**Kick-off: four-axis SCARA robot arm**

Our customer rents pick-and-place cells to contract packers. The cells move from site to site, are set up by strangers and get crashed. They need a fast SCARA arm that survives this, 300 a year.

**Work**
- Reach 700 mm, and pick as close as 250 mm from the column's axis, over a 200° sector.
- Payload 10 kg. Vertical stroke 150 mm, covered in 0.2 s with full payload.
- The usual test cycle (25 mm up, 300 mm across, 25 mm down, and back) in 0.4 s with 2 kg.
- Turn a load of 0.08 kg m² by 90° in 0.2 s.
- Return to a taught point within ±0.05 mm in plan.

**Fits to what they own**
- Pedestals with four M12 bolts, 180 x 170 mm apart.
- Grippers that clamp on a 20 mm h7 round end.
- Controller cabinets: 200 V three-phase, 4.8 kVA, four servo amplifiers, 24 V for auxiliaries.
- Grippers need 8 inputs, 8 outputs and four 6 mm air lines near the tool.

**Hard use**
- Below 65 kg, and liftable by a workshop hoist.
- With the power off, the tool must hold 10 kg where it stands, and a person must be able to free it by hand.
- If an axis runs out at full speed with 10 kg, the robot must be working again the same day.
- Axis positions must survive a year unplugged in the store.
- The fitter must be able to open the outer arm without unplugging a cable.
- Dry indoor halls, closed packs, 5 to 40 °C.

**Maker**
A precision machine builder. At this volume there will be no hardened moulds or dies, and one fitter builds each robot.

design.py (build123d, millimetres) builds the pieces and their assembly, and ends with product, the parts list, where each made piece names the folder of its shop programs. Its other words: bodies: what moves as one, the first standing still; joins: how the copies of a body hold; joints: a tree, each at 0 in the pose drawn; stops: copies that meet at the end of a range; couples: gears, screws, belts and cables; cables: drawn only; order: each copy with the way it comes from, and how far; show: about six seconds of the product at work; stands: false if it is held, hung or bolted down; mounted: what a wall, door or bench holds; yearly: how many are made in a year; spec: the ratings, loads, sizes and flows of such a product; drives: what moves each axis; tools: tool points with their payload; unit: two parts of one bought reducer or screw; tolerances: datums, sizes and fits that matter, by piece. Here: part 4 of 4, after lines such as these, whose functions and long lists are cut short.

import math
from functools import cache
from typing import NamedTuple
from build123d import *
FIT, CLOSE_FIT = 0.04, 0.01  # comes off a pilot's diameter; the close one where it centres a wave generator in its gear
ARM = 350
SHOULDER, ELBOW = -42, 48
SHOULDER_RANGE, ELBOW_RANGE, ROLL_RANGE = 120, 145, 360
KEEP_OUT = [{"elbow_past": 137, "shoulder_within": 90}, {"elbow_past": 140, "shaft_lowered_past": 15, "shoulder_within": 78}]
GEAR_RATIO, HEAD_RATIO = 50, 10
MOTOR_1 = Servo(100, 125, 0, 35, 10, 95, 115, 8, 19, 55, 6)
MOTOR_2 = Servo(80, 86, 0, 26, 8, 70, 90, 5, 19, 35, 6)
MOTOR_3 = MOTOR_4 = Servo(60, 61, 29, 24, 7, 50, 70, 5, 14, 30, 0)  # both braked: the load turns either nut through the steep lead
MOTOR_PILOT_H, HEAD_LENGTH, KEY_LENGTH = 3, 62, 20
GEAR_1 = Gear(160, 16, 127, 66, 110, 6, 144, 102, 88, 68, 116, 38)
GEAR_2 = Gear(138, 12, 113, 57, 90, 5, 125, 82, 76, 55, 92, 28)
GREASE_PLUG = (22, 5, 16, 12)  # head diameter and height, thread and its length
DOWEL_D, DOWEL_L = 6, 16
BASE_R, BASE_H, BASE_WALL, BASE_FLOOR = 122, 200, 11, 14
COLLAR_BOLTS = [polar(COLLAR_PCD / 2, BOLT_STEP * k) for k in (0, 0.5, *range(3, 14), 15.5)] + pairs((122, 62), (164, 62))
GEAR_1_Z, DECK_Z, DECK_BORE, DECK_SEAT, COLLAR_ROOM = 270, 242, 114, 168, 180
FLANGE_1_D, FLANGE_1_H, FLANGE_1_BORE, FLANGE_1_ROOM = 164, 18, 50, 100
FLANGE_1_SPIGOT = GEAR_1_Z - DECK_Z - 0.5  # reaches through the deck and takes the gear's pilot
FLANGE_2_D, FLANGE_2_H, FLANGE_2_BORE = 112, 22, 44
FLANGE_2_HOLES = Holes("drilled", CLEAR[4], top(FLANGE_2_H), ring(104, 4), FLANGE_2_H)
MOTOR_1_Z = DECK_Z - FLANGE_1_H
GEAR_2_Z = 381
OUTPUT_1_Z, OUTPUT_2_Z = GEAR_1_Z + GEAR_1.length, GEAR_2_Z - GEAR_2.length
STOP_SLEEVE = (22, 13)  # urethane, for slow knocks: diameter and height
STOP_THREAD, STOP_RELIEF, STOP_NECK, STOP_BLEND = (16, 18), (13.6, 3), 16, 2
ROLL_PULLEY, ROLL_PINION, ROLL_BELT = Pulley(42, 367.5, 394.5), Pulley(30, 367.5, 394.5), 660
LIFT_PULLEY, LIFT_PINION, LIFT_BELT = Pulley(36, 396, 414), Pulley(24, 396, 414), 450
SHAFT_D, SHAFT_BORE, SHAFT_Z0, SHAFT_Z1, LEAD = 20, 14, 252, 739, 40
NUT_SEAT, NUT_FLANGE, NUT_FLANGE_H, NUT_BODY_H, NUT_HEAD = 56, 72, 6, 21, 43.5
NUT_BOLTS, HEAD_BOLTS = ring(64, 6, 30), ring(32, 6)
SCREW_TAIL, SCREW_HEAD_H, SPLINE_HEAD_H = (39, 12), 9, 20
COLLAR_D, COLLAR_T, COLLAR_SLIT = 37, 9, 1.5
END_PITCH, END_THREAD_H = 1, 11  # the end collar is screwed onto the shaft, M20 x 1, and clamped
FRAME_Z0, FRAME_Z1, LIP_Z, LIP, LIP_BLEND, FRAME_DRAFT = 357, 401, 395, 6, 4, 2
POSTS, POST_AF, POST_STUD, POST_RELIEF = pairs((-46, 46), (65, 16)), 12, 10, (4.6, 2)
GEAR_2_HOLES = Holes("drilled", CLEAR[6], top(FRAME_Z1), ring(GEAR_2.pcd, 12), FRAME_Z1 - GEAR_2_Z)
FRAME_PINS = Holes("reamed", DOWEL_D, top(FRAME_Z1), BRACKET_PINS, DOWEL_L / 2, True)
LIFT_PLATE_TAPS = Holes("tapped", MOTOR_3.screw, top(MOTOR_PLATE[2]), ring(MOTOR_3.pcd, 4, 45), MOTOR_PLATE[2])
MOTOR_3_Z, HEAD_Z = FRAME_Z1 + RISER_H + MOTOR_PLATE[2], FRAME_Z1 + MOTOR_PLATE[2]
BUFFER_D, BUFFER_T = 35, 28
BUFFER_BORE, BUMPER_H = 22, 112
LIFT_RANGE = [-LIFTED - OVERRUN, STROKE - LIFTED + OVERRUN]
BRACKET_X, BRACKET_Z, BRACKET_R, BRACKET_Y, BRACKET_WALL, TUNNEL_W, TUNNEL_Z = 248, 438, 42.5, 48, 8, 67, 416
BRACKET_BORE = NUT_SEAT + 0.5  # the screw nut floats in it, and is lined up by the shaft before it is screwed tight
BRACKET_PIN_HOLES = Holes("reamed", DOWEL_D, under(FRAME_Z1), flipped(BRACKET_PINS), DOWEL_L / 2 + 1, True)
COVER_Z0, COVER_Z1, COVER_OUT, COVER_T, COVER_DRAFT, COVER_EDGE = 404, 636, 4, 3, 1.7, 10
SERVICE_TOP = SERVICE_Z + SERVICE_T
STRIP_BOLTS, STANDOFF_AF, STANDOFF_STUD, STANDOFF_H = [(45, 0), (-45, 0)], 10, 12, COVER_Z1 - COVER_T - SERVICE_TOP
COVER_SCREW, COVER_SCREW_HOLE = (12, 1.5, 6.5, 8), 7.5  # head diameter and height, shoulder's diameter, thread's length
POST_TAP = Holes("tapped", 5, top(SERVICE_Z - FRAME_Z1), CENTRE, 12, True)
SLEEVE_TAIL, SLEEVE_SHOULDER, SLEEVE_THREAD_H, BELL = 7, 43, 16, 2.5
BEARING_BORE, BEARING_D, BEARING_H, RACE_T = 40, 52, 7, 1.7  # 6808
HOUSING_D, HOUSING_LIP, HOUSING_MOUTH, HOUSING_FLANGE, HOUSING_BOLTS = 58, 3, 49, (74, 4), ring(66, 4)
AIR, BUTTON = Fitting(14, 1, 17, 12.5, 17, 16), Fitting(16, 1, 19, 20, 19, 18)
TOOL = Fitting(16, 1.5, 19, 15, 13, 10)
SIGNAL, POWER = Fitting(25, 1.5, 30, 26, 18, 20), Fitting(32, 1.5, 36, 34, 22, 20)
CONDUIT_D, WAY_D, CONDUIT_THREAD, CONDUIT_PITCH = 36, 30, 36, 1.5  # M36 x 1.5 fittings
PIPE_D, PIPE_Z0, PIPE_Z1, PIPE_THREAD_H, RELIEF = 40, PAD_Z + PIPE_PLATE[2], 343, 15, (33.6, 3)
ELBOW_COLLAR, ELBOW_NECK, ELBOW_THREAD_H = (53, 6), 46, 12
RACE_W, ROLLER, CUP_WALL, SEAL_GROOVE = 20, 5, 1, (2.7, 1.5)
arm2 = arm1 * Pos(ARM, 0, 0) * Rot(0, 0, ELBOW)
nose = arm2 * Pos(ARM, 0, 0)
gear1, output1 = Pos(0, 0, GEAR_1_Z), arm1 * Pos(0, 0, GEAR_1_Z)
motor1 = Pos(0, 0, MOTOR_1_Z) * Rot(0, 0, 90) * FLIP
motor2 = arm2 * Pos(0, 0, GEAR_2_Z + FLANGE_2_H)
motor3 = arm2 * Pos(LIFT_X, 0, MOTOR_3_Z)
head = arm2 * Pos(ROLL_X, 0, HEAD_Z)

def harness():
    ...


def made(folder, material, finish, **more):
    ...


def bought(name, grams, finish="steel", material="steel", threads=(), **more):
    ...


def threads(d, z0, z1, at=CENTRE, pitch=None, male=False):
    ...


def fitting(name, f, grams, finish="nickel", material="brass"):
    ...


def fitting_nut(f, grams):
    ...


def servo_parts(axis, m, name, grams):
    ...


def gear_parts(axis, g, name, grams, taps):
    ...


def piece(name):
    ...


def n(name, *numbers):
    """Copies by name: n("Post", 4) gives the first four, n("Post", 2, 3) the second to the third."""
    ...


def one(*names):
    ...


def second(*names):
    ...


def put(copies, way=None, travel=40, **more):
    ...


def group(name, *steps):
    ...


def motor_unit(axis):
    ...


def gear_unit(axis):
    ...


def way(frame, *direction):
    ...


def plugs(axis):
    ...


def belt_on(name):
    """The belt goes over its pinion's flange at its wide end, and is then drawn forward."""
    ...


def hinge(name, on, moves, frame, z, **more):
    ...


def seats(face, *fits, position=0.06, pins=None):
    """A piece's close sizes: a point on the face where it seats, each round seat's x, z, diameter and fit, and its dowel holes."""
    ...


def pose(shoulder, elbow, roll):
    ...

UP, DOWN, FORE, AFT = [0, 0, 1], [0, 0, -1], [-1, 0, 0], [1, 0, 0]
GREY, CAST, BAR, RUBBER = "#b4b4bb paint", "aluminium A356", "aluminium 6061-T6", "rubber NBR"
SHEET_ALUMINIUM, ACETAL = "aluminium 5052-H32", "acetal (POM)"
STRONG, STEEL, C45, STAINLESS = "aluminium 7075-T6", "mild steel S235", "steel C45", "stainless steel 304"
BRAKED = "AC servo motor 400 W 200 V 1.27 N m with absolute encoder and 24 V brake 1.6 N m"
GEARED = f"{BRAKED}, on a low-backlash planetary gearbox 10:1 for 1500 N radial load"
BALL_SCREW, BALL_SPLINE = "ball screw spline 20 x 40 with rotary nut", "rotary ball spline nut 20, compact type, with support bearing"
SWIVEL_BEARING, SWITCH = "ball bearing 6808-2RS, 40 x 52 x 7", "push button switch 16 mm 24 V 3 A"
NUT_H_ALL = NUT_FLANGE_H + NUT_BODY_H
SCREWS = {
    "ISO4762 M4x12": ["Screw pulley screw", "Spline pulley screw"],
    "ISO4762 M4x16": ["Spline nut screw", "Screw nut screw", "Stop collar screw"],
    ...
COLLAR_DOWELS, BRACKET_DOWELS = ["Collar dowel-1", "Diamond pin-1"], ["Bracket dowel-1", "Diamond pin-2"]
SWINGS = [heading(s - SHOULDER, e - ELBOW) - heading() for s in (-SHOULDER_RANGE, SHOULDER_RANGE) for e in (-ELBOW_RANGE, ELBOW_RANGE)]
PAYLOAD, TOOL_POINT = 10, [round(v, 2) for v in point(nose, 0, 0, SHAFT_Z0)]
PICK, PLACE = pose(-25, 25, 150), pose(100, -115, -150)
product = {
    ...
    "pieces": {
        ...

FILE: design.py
        "End collar": made("end_collar", C45, "nickel", threads=threads(SHAFT_D, 0, COLLAR_T, pitch=END_PITCH)),
        "Post": made("post", STRONG, "aluminium", threads=threads(6, 0, -POST_STUD, male=True)),
        "Service panel": made("service_panel", STEEL, "zinc steel"),
        "Swivel sleeve": made("swivel_sleeve", BAR, "aluminium"),
        "Swivel housing": made("swivel_housing", BAR, "aluminium"),
        "Cover": made("cover", "ABS", "white plastic"),
        "Cover strip": made("cover_strip", SHEET_ALUMINIUM, "white paint"),
        **gear_parts(1, GEAR_1, "strain wave gear size 40, 50:1, with crossed roller bearing and Oldham hub", 5000, ()),
        **gear_parts(2, GEAR_2, "strain wave gear size 32, 50:1, for 5000 rpm input, with crossed roller bearing and Oldham hub", 3200, threads(6, 0, GEAR_2.thick, GEAR_2_HOLES.at) + threads(4, 0, 11, FLANGE_2_HOLES.at)),
        **servo_parts(1, MOTOR_1, "AC servo motor 1500 W 200 V 4.77 N m with absolute encoder and oil seal", 4800),
        **servo_parts(2, MOTOR_2, "AC servo motor 750 W 200 V 2.39 N m with absolute encoder and oil seal", 2400),
        **servo_parts(3, MOTOR_3, BRAKED, 1020),
        **servo_parts(4, MOTOR_4, GEARED, 1020),
        "Gearhead case": bought(GEARED, 550, "aluminium", threads=threads(5, 0, 10, LIFT_PLATE_TAPS.at) + threads(5, HEAD_LENGTH, HEAD_LENGTH - 12, LIFT_PLATE_TAPS.at)),
        "Gearhead output": bought(GEARED, 350),
        **{name: bought(f"parallel key DIN 6885 A {m.key}x{m.key}x{KEY_LENGTH}", 5)
           for name, m in (("Motor 1 key", MOTOR_1), ("Motor 2 key", MOTOR_2))},
        **{name: bought(f"toothed pulley AT5, {q.teeth} teeth, for a {q.z1 - q.z0 - 2:g} belt, two flanges, with keyless clamping bush for a 14 shaft, 40 N m", grams, "aluminium", "aluminium")
           for name, q, grams in (("Lift motor pulley", LIFT_PINION, 75), ("Roll motor pulley", ROLL_PINION, 150))},
        "Power plug": bought("keyed servo power plug 6 pole 250 V 30 A peak", 15, "black plastic", "PBT"),
        "Encoder plug": bought("keyed encoder plug 7 pole", 12, "black plastic", "PBT"),
        "Ball screw spline shaft": bought(BALL_SCREW, 560, threads=threads(SHAFT_D, SHAFT_Z1, SHAFT_Z1 - END_THREAD_H, pitch=END_PITCH, male=True)),
        "Screw nut": bought(BALL_SCREW, 270, threads=threads(4, NUT_H_ALL + SCREW_HEAD_H, NUT_H_ALL + SCREW_HEAD_H - 9, HEAD_BOLTS)),
        "Screw nut bearing": bought(BALL_SCREW, 240),
        "Spline nut": bought(BALL_SPLINE, 310, "blackened steel", threads=threads(4, NUT_H_ALL + SPLINE_HEAD_H, NUT_H_ALL + SPLINE_HEAD_H - 9, HEAD_BOLTS)),
        "Spline nut bearing": bought(BALL_SPLINE, 240),
        "Lift belt": bought(f"toothed belt 16 AT5/{LIFT_BELT}, polyurethane with steel cords", 25, "black rubber", "TPU"),
        "Roll belt": bought(f"toothed belt 25 AT5/{ROLL_BELT}, polyurethane with steel cords", 56, "black rubber", "TPU"),
        **{name: bought(f"cellular polyurethane buffer {BUFFER_D} x {BUFFER_BORE} x {length}, 0.65 g/cm3", grams, "black rubber", "TPU")
           for name, length, grams in (("Bumper", BUMPER_H, 42), ("Buffer", BUFFER_T, 11))},
        "Swivel bearing outer ring": bought(SWIVEL_BEARING, 15),
        "Swivel bearing inner ring": bought(SWIVEL_BEARING, 18),
        "Sleeve retaining ring": bought("spiral retaining ring for a 40 shaft", 6, material="spring steel", flexible=True),
        **{name: bought(f"diamond locating pin {DOWEL_D} x {DOWEL_L}, hardened", 2.8) for name in ("Diamond pin", "Output pin")},
        "Elbow V-ring": bought("V-ring seal for a 113 shaft", 14, "black rubber", RUBBER),
        "Edge trim": bought("rubber edge trim for 3 mm sheet, with a sponge foot and tongue", 70, "#9a9ca2 rubber", "rubber EPDM"),
        "Stop sleeve": bought(f"urethane sleeve {STOP_SLEEVE[0]} x {STOP_NECK} x {STOP_SLEEVE[1]}, 90 Shore A", 3, "#b9b284 plastic", "TPU"),
        "Grease plug": bought("screw plug M16x1.5 with captive NBR seal", 26, "zinc steel", threads=threads(GREASE_PLUG[2], 0, -GREASE_PLUG[3], male=True)),
        "Conduit fitting": bought("straight swivel conduit fitting NW29 M36x1.5", 35, "black plastic", "PA6", threads(CONDUIT_THREAD, 0, PIPE_THREAD_H + 2, pitch=CONDUIT_PITCH)),
        "Pipe locknut": bought("locknut M36x1.5", 24, "nickel", "brass", threads(CONDUIT_THREAD, 0, 6, pitch=CONDUIT_PITCH)),
        "Conduit elbow": bought("conduit elbow NW29 M36x1.5", 90, "black plastic", "PA6", threads(CONDUIT_THREAD, 0, -ELBOW_THREAD_H, pitch=CONDUIT_PITCH, male=True)),
        "Cable tie": bought("cable tie 3.6 x 150", 1, "white plastic", "PA6", flexible=True),
        "Harness wrap": bought("spiral cable wrap for a 23 bundle, 0.7 m", 38, "black plastic", "PA6", flexible=True),
        "Harness clip": bought("rubber-lined pipe clip DIN 3016, 24 x 12", 14, "zinc steel"),
        "Motor power connector": fitting("keyed feed-through connector M32, 24 pole, 250 V 30 A peak", POWER, 110),
        "Encoder connector": fitting("keyed feed-through connector M25, 26 pole, coding B", SIGNAL, 60),
        "Tool signal connector": fitting("keyed feed-through connector M25, 26 pole, coding C", SIGNAL, 60),
        "Harness power plug": bought("keyed cable plug 24 pole, 250 V 30 A peak", 30, "black plastic", "PBT"),
        "Harness encoder plug": bought("keyed cable plug 26 pole, coding B", 18, "black plastic", "PBT"),
        "Harness signal plug": bought("keyed cable plug 26 pole, coding C", 18, "black plastic", "PBT"),
        "Tool connector": fitting("keyed M12 push-pull panel socket, 12 pole, 30 V 1.5 A", TOOL, 18, "dark grey plastic"),
        "Air joint": fitting("bulkhead push-in union for 6 mm tube", AIR, 20),
        "Brake release switch": fitting(SWITCH, BUTTON, 10, "black plastic", "PBT"),
        "Brake release button": bought(SWITCH, 2, "#d8321e plastic", "PC"),
        "Power connector nut": fitting_nut(POWER, 11),
        "Signal connector nut": fitting_nut(SIGNAL, 9),
        "Tool connector nut": fitting_nut(TOOL, 4),
        "Service panel nut": fitting_nut(BUTTON, 4),
        "Air joint nut": fitting_nut(AIR, 3),
        "Earth ring terminal": bought("angled ring terminal M4 for 1.5 mm2", 1, "tin", "copper"),
        piece("Cover standoff"): bought("hexagon standoff M5 x 20, male and female, with a nylon patch along its whole stud", 13, "nickel", "steel",
                                        threads(POST_TAP.d, 0, -STANDOFF_STUD, male=True) + threads(POST_TAP.d, STANDOFF_H, STANDOFF_H - POST_TAP.depth)),
        piece("Cover screw"): bought("wafer head shoulder screw M5 x 8, shoulder 6.5 x 3, painted head", 3, "white paint", "stainless steel",
                                     threads(POST_TAP.d, -COVER_T, -COVER_T - COVER_SCREW[3], male=True)),
        "Cell holder": bought("holder for two AA cells, each with its own leads and plug", 10, "black plastic", "PP"),
        "Lithium cell": bought("primary lithium backup cell ER14505 (AA) 3.6 V 2.4 Ah", 18, "purple plastic"),
        "Grommet": bought("oblong grommet 22 x 8, for a 25 x 11 slot in 3 mm plate", 2, "black rubber", RUBBER),
        **{piece(name): {"bought": code, **({"finish": "stainless steel"} if code.startswith("ISO7380") else {})} for code, names in SCREWS.items() for name in names},
        # self-clinching, and hardened: a plain steel one is too soft to clinch into the stainless plate
        "Board standoff": {"bought": "STANDOFF M3x8", "material": "stainless steel 420", "finish": "stainless steel"},
    },
    "bodies": {
        "base": one("Base"),
        "rotor 1": one("Motor 1 rotor", "Motor 1 key", "Gear 1 wave generator", "Wave generator screw"),
        "arm 1": one("Arm 1", "Gear 1 flexspline", "Gear 2 flexspline", "Output 1 O-ring", "Output 2 O-ring", "Shoulder cap", "Elbow lid", "Stop bolt", "Stop sleeve")
        + n("Output 1 screw", 8) + n("Output 2 screw", 8) + n("Output pin", 2) + n("Grease plug", 2) + n("Shoulder cap screw", 6) + n("Elbow lid screw", 4),
        "rotor 2": one("Motor 2 rotor", "Motor 2 key", "Gear 2 wave generator") + second("Wave generator screw"),
        "arm 2": one("Arm 2 frame", "Gear 2 housing", "Gear 2 crossed roller bearing", "Gear 2 O-ring", "Elbow V-ring", "Motor flange 2", "Motor 2 O-ring",
                     "Motor 3 brake", "Motor 4 brake", "Lift motor plate", "Roll motor plate",
                     "Gearhead case", "Lift belt", "Roll belt", "Spline nut bearing", "Screw nut bearing", "Nut bracket", "Stop tube", "Service panel",
                     "Brake release switch", "Brake release button", "Swivel housing", "Cover", "Cover strip", "Edge trim", "Turret ring", "Bumper",
                     "Motor riser", "Service panel nut", "Harness wrap", "Harness clip", "Clip screw")
        + [c for k in (2, 3, 4) for c in one(f"Motor {k} stator", f"Motor {k} encoder") + n(f"Motor {k} bearing", 2) + n(f"Motor {k} screw", 4)]
        + [c for name in ("Flange 2 screw", "Lift plate screw", "Gearhead screw", "Roll plate screw", "Bracket screw", "Post", "Sleeve screw") for c in n(name, 4)]
        + [c for name in ("Spline nut screw", "Screw nut screw", "Cover standoff", "Cover screw") for c in n(name, 6)]
        + [c for name in ("Riser screw", "Jack bolt", "Jack nut", "Post screw", "Tool connector", "Tool connector nut", "Swivel bearing outer ring") for c in n(name, 2)]
        + n("Gear 2 screw", 12) + n("Plate washer", 8) + n("Power plug", 2, 4) + n("Encoder plug", 2, 4)
        + n("Air joint", 5, 8) + n("Air joint nut", 5, 8) + second("Stop bolt", "Stop sleeve", "Earth screw") + ["Earth ring terminal-5", "Earth washer-5", *BRACKET_DOWELS],
        "rotor 3": one("Motor 3 rotor", "Lift motor pulley"),
        "screw nut": one("Screw nut", "Screw nut pulley") + n("Screw pulley screw", 6),
        "rotor 4": one("Motor 4 rotor"),
        "gearhead": one("Gearhead output", "Roll motor pulley"),
        "spline nut": one("Spline nut", "Spline nut pulley", "Buffer") + n("Spline pulley screw", 6),
        "shaft": one("Ball screw spline shaft", "Stop collar", "End collar") + n("Stop collar screw", 2),
        "swivel": one("Swivel sleeve", "Sleeve retaining ring", "Conduit elbow") + n("Swivel bearing inner ring", 2),
    },
    "joins": [
        *[[c, "Base-1", "press"] for c in COLLAR_DOWELS],
        *[[c, "Arm 2 frame-1", "press"] for c in BRACKET_DOWELS],
        *[[c, "Arm 1-1", "press"] for c in n("Output pin", 2)],
        *[[c, "Battery plate-1", "press"] for c in n("Board standoff", 4)],
        # each plug is pushed on and held by its latch
        *[[f"{plug}-{k}", f"Motor {k} {part}-1", "press"] for k in (1, 2, 3, 4) for plug, part in (("Power plug", "stator"), ("Encoder plug", "encoder"))],
        ["Harness power plug-1", "Motor power connector-1", "press"],
        *[[plug, socket, "press"] for plug, socket in zip(one("Harness encoder plug", "Harness signal plug"), one("Encoder connector", "Tool signal connector"))],
        *[[c, "Cell holder-1", "snap"] for c in n("Lithium cell", 2)],
        *[[c, "Ball screw spline shaft-1", "clamp"] for c in one("Stop collar", "End collar")],
        # each pinion slides on; the cones of its bush make the press fit when their screws are drawn
        ["Lift motor pulley-1", "Motor 3 rotor-1", "press"],
        ["Roll motor pulley-1", "Gearhead output-1", "press"],
        *[[c, "Swivel sleeve-1", "press"] for c in n("Swivel bearing inner ring", 2)],
        ["Sleeve retaining ring-1", "Swivel sleeve-1", "snap"],
        ["Cable tie-1", "Tie bracket-1", "tie"],
        ["Harness clip-1", "Harness wrap-1", "clamp"],
        ["Elbow V-ring-1", "Gear 2 housing-1", "press"],
        ["Buffer-1", "Spline nut-1", "glue"],
        ["Bumper-1", "Stop tube-1", "glue"],
        *[[sleeve, bolt, "glue"] for sleeve, bolt in zip(n("Stop sleeve", 2), n("Stop bolt", 2))],
    ],
    "joints": [
        # the ranges are the controller's, within KEEP_OUT; the stop bolts of axes 1 and 2 strike 2 to 5 degrees beyond them
        hinge("shoulder", "base", "arm 1", gear1, OUTPUT_1_Z - RACE_W / 2, range=[-SHOULDER_RANGE - SHOULDER, SHOULDER_RANGE - SHOULDER]),
        hinge("elbow", "arm 1", "arm 2", arm2, OUTPUT_2_Z + RACE_W / 2, range=[-ELBOW_RANGE - ELBOW, ELBOW_RANGE - ELBOW]),
        hinge("roll", "arm 2", "spline nut", nose, FRAME_Z0, range=[-ROLL_RANGE, ROLL_RANGE]),
        {**hinge("lift", "spline nut", "shaft", nose, FRAME_Z0, range=LIFT_RANGE), "type": "slide"},
        hinge("motor 1", "base", "rotor 1", gear1, MOTOR_1_Z),
        hinge("motor 2", "arm 2", "rotor 2", arm2, GEAR_2_Z + FLANGE_2_H),
        hinge("screw nut", "arm 2", "screw nut", nose, BRACKET_Z),
        hinge("motor 3", "arm 2", "rotor 3", motor3, MOTOR_3_Z),
        hinge("gearhead", "arm 2", "gearhead", head, HEAD_Z),
        hinge("motor 4", "arm 2", "rotor 4", head, HEAD_Z + HEAD_LENGTH),
        # the swivel has no stop and no drive: the conduit turns it, and this is its sweep in use
        hinge("conduit swivel", "arm 2", "swivel", arm2, SERVICE_TOP + BEARING_H, range=[round(f(SWINGS)) for f in (min, max)]),
    ],
    "stops": [{"joint": "lift", "at": at, "between": pair} for at, pair in zip(LIFT_RANGE, (one("End collar", "Bumper"), one("Stop collar", "Buffer")))],
    "keep_out": KEEP_OUT,
    "couples": [
        {"follows": "motor 1", "drive": "shoulder", "ratio": -GEAR_RATIO, "between": one("Gear 1 wave generator", "Gear 1 flexspline"), "unit": True},
        {"follows": "motor 2", "drive": "elbow", "ratio": GEAR_RATIO, "between": one("Gear 2 wave generator", "Gear 2 flexspline"), "unit": True},
        # the screw nut also turns once with each turn of the roll, which the controller adds to motor 3
        {"follows": "screw nut", "drive": "lift", "ratio": -360 / LEAD, "between": one("Screw nut", "Ball screw spline shaft"), "unit": True},
        {"follows": "motor 3", "drive": "screw nut", "between": one("Lift motor pulley", "Screw nut pulley"), "belt": "Lift belt-1"},
        {"follows": "gearhead", "drive": "roll", "between": one("Roll motor pulley", "Spline nut pulley"), "belt": "Roll belt-1"},
        {"follows": "motor 4", "drive": "gearhead", "ratio": HEAD_RATIO, "between": one("Motor 4 rotor", "Gearhead output"), "unit": True},
    ],
    # each motor's torque through its gearing; gear 2 is ordered for its 5000 rpm. The controller holds the roll's peak to 22 N m, and the
    # lift's force times the reach to 350 N m (500 N at full reach), so that the bearing of gear 1 stays under its 450 N m
    "drives": [
        {"joint": "shoulder", "by": one("Motor 1 stator", "Motor 1 rotor"), "rated": 178, "peak": 520, "speed": 340},
        {"joint": "elbow", "by": one("Motor 2 stator", "Motor 2 rotor"), "rated": 90, "peak": 265, "speed": 600},
        {"joint": "lift", "by": one("Motor 3 stator", "Motor 3 rotor"), "rated": 260, "peak": 700, "speed": 2050, "brake": True, "with": "roll"},
        {"joint": "roll", "by": one("Motor 4 stator", "Motor 4 rotor"), "rated": 15, "peak": 22, "speed": 1800, "brake": True},
    ],
    "tools": [{"on": "Ball screw spline shaft-1", "at": TOOL_POINT, "payload_kg": PAYLOAD}],
    # Supply. All but the release pack, the lithium cells and the air comes from the separate controller (4.8 kVA), which holds the amplifiers, their fuses and the stop circuit; a stop takes the power off the motors and the brakes:
    #   200 V three-phase, amplifiers 1 to 4 > motor power connector > motor 1 (8.2 A, 25 A peak, 4 x 1.5 mm2), motor 2 (4.1 A, 12 A peak, 4 x 0.75 mm2),
    #     motors 3 and 4 (2.4 A, 7.2 A peak, 4 x 0.5 mm2 and a brake pair); each cable has its earth core
    #   earth, 1.5 mm2: motor power connector > the rear panel; from there, each on a bolt of its own, to the collar and through the conduit to arm 2
    #   24 V 0.7 A, brake output > motor power connector > brakes 3 and 4, by their motors' cables
    #   24 V 0.7 A, release pack > motor power connector > brake release switch > motor power connector > brakes 3 and 4
    #     the pack's plug takes the place of the cabinet's, which leaves the switch's poles empty, and shorts the windings of motors 3 and 4
    #     each core has a pole of the motor power connector to itself: 1 to 16 U, V, W and earth of motors 1 to 4, 17 to 20 the brakes, 21 and 22 the switch, 24 the earth
    #   5 V 0.5 A, encoder inputs 1 to 4 > encoder connector > four shielded encoder cables
    #   3.6 V 0.2 mA, two lithium cells > a diode each on the battery board > encoder connector, where it joins the four encoder cables
    #   24 V 2 A, 8 tool inputs and 8 tool outputs > tool signal connector > the two tool connectors on arm 2
    #   air, 0.6 MPa: four 6 mm tubes from the rear panel to the service panel
    "cables": harness(),
    # Service panel, conduit, pipe and lines are made up on the bench as one harness, with a keyed plug on each lead. The rear panel is plugged while it
    # hangs on the lines' slack. The cover goes on and off with the arm stretched, when its slot passes the elbow; the elbow is listed last
    "order": [
        put(one("Base")),
        put(COLLAR_DOWELS, UP),
        group("flange 1", put(one("Motor flange 1")), put(one("Flange O-ring"), UP)),
        group("motor 1", put(motor_unit(1)), put(one("Motor 1 key"), way(motor1, 1, 0, 0), 20)),
        group("shoulder drive",
              put(one("Collar")), put(["@flange 1"], DOWN, 90), put(n("Flange 1 screw", 4), DOWN, 70),
              put(one("Gear 1 O-ring"), UP), put(gear_unit(1), UP, 60), put(n("Gear 1 screw", 12), UP, 90),
              put(one("Motor 1 O-ring"), DOWN, 70), put(["@motor 1"], DOWN, 100), put(n("Motor 1 screw", 4), DOWN, 190), put(one("Wave generator screw"), UP, 80),
              put(one("Tie bracket"), DOWN), put(n("Base tie screw", 2), DOWN),
              put(["Earth ring terminal-4"], DOWN), put(["Earth washer-4"], DOWN), put(one("Earth screw"), DOWN),
              put(n("Stop block", 2), UP), put(n("Stop block screw", 4), UP)),
        put(["@shoulder drive"], UP, 160),
        put(n("Collar screw", len(COLLAR_BOLTS)), UP, 120),
        put(one("Output 1 O-ring"), UP),
        group("arm 1", put(one("Arm 1")), put(one("Stop bolt", "Output pin"), DOWN, 60), put(one("Stop sleeve"), DOWN), put(second("Output pin"), UP)),
        put(["@arm 1"], UP, 80), put(n("Output 1 screw", 8), UP, 70),
        put(one("Grease plug"), UP), put(one("Shoulder cap"), UP), put(n("Shoulder cap screw", 6), UP),
        group("motor 2", put(motor_unit(2)), put(one("Motor 2 key"), way(motor2, 1, 0, 0), 20)),
        group("lift drive",
              put(motor_unit(3)), put(one("Lift motor plate"), DOWN), put(n("Motor 3 screw", 4), UP, 150), put(one("Lift motor pulley"), DOWN), belt_on("Lift belt")),
        group("roll drive",
              put(motor_unit(4) + one("Gearhead case", "Gearhead output")), put(n("Motor 4 screw", 4), UP, 120),
              put(one("Roll motor plate"), DOWN, 50), put(n("Gearhead screw", 4), DOWN, 50), put(one("Roll motor pulley"), DOWN), belt_on("Roll belt")),
        group("ball screw",
              put(one("Ball screw spline shaft", "Screw nut", "Screw nut bearing")), put(one("Screw nut pulley"), DOWN, 180), put(n("Screw pulley screw", 6), DOWN, 180)),
        group("riser", put(one("Motor riser")), put(one("Jack nut"), way(arm2, -1, 0, 0)), put(one("Jack bolt"), way(arm2, -1, 0, 0))),
        group("bracket", put(one("Nut bracket")), put(second("Jack nut"), way(arm2, -1, 0, 0)), put(second("Jack bolt"), way(arm2, -1, 0, 0))),
        group("arm 2",
              put(one("Arm 2 frame")), put(BRACKET_DOWELS, UP), put(second("Stop bolt"), DOWN, 60), put(second("Stop sleeve"), DOWN),
              put(gear_unit(2), DOWN, 60), put(n("Gear 2 screw", 12), UP), put(one("Gear 2 O-ring"), UP), put(one("Motor flange 2"), UP), put(n("Flange 2 screw", 4), UP),
              put(one("Motor 2 O-ring"), UP), put(["@motor 2"], UP, 60), put(n("Motor 2 screw", 4), UP, 130), put(second("Wave generator screw"), DOWN, 80),
              put(one("Elbow V-ring"), DOWN, 60), put(one("Output 2 O-ring"), DOWN),
              put(one("Spline nut", "Spline nut bearing"), DOWN, 60), put(n("Spline nut screw", 6), DOWN), put(one("Buffer"), DOWN),
              put(one("Spline nut pulley"), UP, 50), put(n("Spline pulley screw", 6), UP, 50),
              put(["@roll drive"], UP, 50), put(["@riser"], UP), put(n("Riser screw", 2), UP), put(n("Plate washer", 5, 8), UP), put(n("Roll plate screw", 4), UP),
              put(["@lift drive"], UP, 50), put(["@bracket"], UP), put(n("Bracket screw", 4), UP, 60),
              # with the lift belt slack, the shaft is stroked from end to end and lines the screw nut up with the spline nut; then its screws are tightened
              put(["@ball screw"], UP, 200), put(one("Stop tube"), UP, 310), put(n("Screw nut screw", 6), UP), put(n("Plate washer", 4), UP), put(n("Lift plate screw", 4), UP),
              put(one("Bumper"), UP, 290), put(one("End collar"), UP), put(second("Stop collar screw"), way(nose, 0, 1, 0)),
              put(one("Stop collar"), DOWN, 60), put(one("Stop collar screw"), way(nose, 0, 1, 0))),
        put(["@arm 2"], UP, 60), put(n("Output 2 screw", 8), DOWN, 50),
        put(second("Grease plug"), DOWN), put(one("Elbow lid"), DOWN), put(n("Elbow lid screw", 4), DOWN),
        put(n("Post", 4), UP), put(one("Edge trim"), UP, 350),
        put(["Earth ring terminal-5"], UP), put(["Earth washer-5"], UP), put(second("Earth screw"), UP),
        group("swivel",
              put(one("Swivel sleeve")), *[put(n("Swivel bearing inner ring", k, k) + n("Swivel bearing outer ring", k, k), DOWN) for k in (2, 1)],
              put(one("Sleeve retaining ring"), DOWN), put(one("Swivel housing"), UP)),
        group("service panel",
              put(one("Service panel")), put(["@swivel"], UP), put(n("Sleeve screw", 4), UP), put(n("Cover standoff", 3, 6), UP),
              put(n("Air joint", 5, 8) + n("Tool connector", 2) + one("Brake release switch", "Brake release button"), UP),
              put(n("Air joint nut", 5, 8) + n("Tool connector nut", 2) + one("Service panel nut"), DOWN),
              # the clip is closed with the elbow pointing straight back, so that the lines are untwisted in the middle of its sweep
              put(one("Harness wrap"), in_place="wound"), put(one("Harness clip"), way(arm2, 0, 1, 0), 20), put(one("Clip screw"), DOWN),
              put(one("Cover strip"), UP), put(n("Cover screw", 5, 6), UP)),
        put(["@service panel"], UP, 220), put(n("Cover standoff", 2) + n("Post screw", 2), UP), plugs(2), plugs(3), plugs(4),
        group("pipe", put(one("Pipe plate")), put(one("Conduit pipe"), UP), put(one("Pipe locknut"), DOWN), put(one("Conduit fitting"), UP)),
        put(["@pipe"], UP), put(n("Pipe plate screw", 4), UP), put(one("Cable tie"), in_place="tied"), plugs(1),
        group("battery plate",
              put(one("Battery plate")), put(n("Board standoff", 4), AFT), put(one("Grommet"), FORE), put(one("Battery board", "Cell holder"), FORE),
              put(n("Board screw", 4) + n("Cell holder screw", 2), FORE)),
        # the backup lead is drawn out of the window, passed through the grommet and plugged into the board; then the plate goes on
        put(["@battery plate"], FORE, 80), put(n("Battery plate screw", 4), FORE, 80),
        put(n("Lithium cell", 2), FORE, 80), put(one("Battery case"), FORE, 80), put(n("Battery case screw", 2), FORE, 80),
        group("rear panel",
              put(one("Connector panel")), put(n("Earth bolt", 3), AFT), put(n("Earth ring terminal", 3), FORE), put(n("Earth washer", 3), FORE), put(n("Earth nut", 3), FORE),
              put(one("Motor power connector", "Encoder connector", "Tool signal connector") + n("Air joint", 4), AFT),
              put(one("Power connector nut") + n("Signal connector nut", 2) + n("Air joint nut", 4), FORE), put(one("Harness power plug", "Harness encoder plug", "Harness signal plug"), FORE)),
        put(one("Panel gasket"), AFT), put(["@rear panel"], AFT, 60), put(n("Connector panel screw", 6), AFT),
        put(one("Cover"), UP, 350), put(n("Cover screw", 4), UP), put(one("Turret ring"), UP, 190),
        put(one("Conduit elbow"), UP),
    ],
    "show": [
        {"move": PICK, "seconds": 0.9}, {"move": {"lift": -140}, "seconds": 0.5}, {"move": {"lift": 0}, "seconds": 0.5},
        {"move": PLACE, "seconds": 1.6}, {"move": {"lift": -140}, "seconds": 0.5}, {"move": {"lift": 0}, "seconds": 0.5},
        {"move": pose(0, 0, 0), "seconds": 1.4},
    ],
    "stands": False,
    "mounted": one("Base"),

    "tolerances": {
        "Collar": seats((0, BASE_R - 3, BASE_H), (0, DECK_Z + 5, DECK_BORE, "H8")),
        "Motor flange 1": seats((0, FLANGE_1_D / 2 - 3, FLANGE_1_H), (0, FLANGE_1_H + FLANGE_1_SPIGOT - 3, GEAR_1.pilot, "H6"), (0, 2, MOTOR_1.pilot, "H6"),
                                (0, FLANGE_1_H + 1.5, DECK_BORE - FIT, "h7"), position=0.03),
        "Arm 1": seats((0, GEAR_1.output / 2 - 2, OUTPUT_1_Z), (0, OUTPUT_1_Z - 1, GEAR_1.output, "H7"), (ARM, OUTPUT_2_Z + 1, GEAR_2.output, "H7")),
        "Arm 2 frame": seats((0, GEAR_2.flange / 2 - 1.5, GEAR_2_Z), (0, GEAR_2_Z - 3, GEAR_2.flange, "H8"), (ARM, FRAME_Z0, NUT_SEAT, "H7"), pins=FRAME_PINS),
        "Motor flange 2": seats((0, GEAR_2.pilot / 2 + 2, 0), (0, 3, GEAR_2.pilot, "H6"), (0, FLANGE_2_H - 2, MOTOR_2.pilot, "H6"), position=0.03),
        "Nut bracket": seats((BRACKET_X + 4, BRACKET_Y - 6, FRAME_Z1), (ARM, BRACKET_Z - 8, BRACKET_BORE, "H9"), pins=BRACKET_PIN_HOLES),
        "Swivel sleeve": seats((0, SLEEVE_SHOULDER / 2 - 0.7, 2 * BEARING_H), (0, BEARING_H, BEARING_BORE + CLOSE_FIT, "js6")),
        "Swivel housing": seats((0, HOUSING_D / 2, 0), (0, BEARING_H, BEARING_D, "H7")),
    },
    # the watts are the controller's rating, 4.8 kVA
    "spec": {"grams": 57000, "volts": 200, "watts": 4800, "loads": [{"on": "Ball screw spline shaft-1", "newtons": round(9.81 * PAYLOAD), "way": DOWN, "at": TOOL_POINT}]},
}
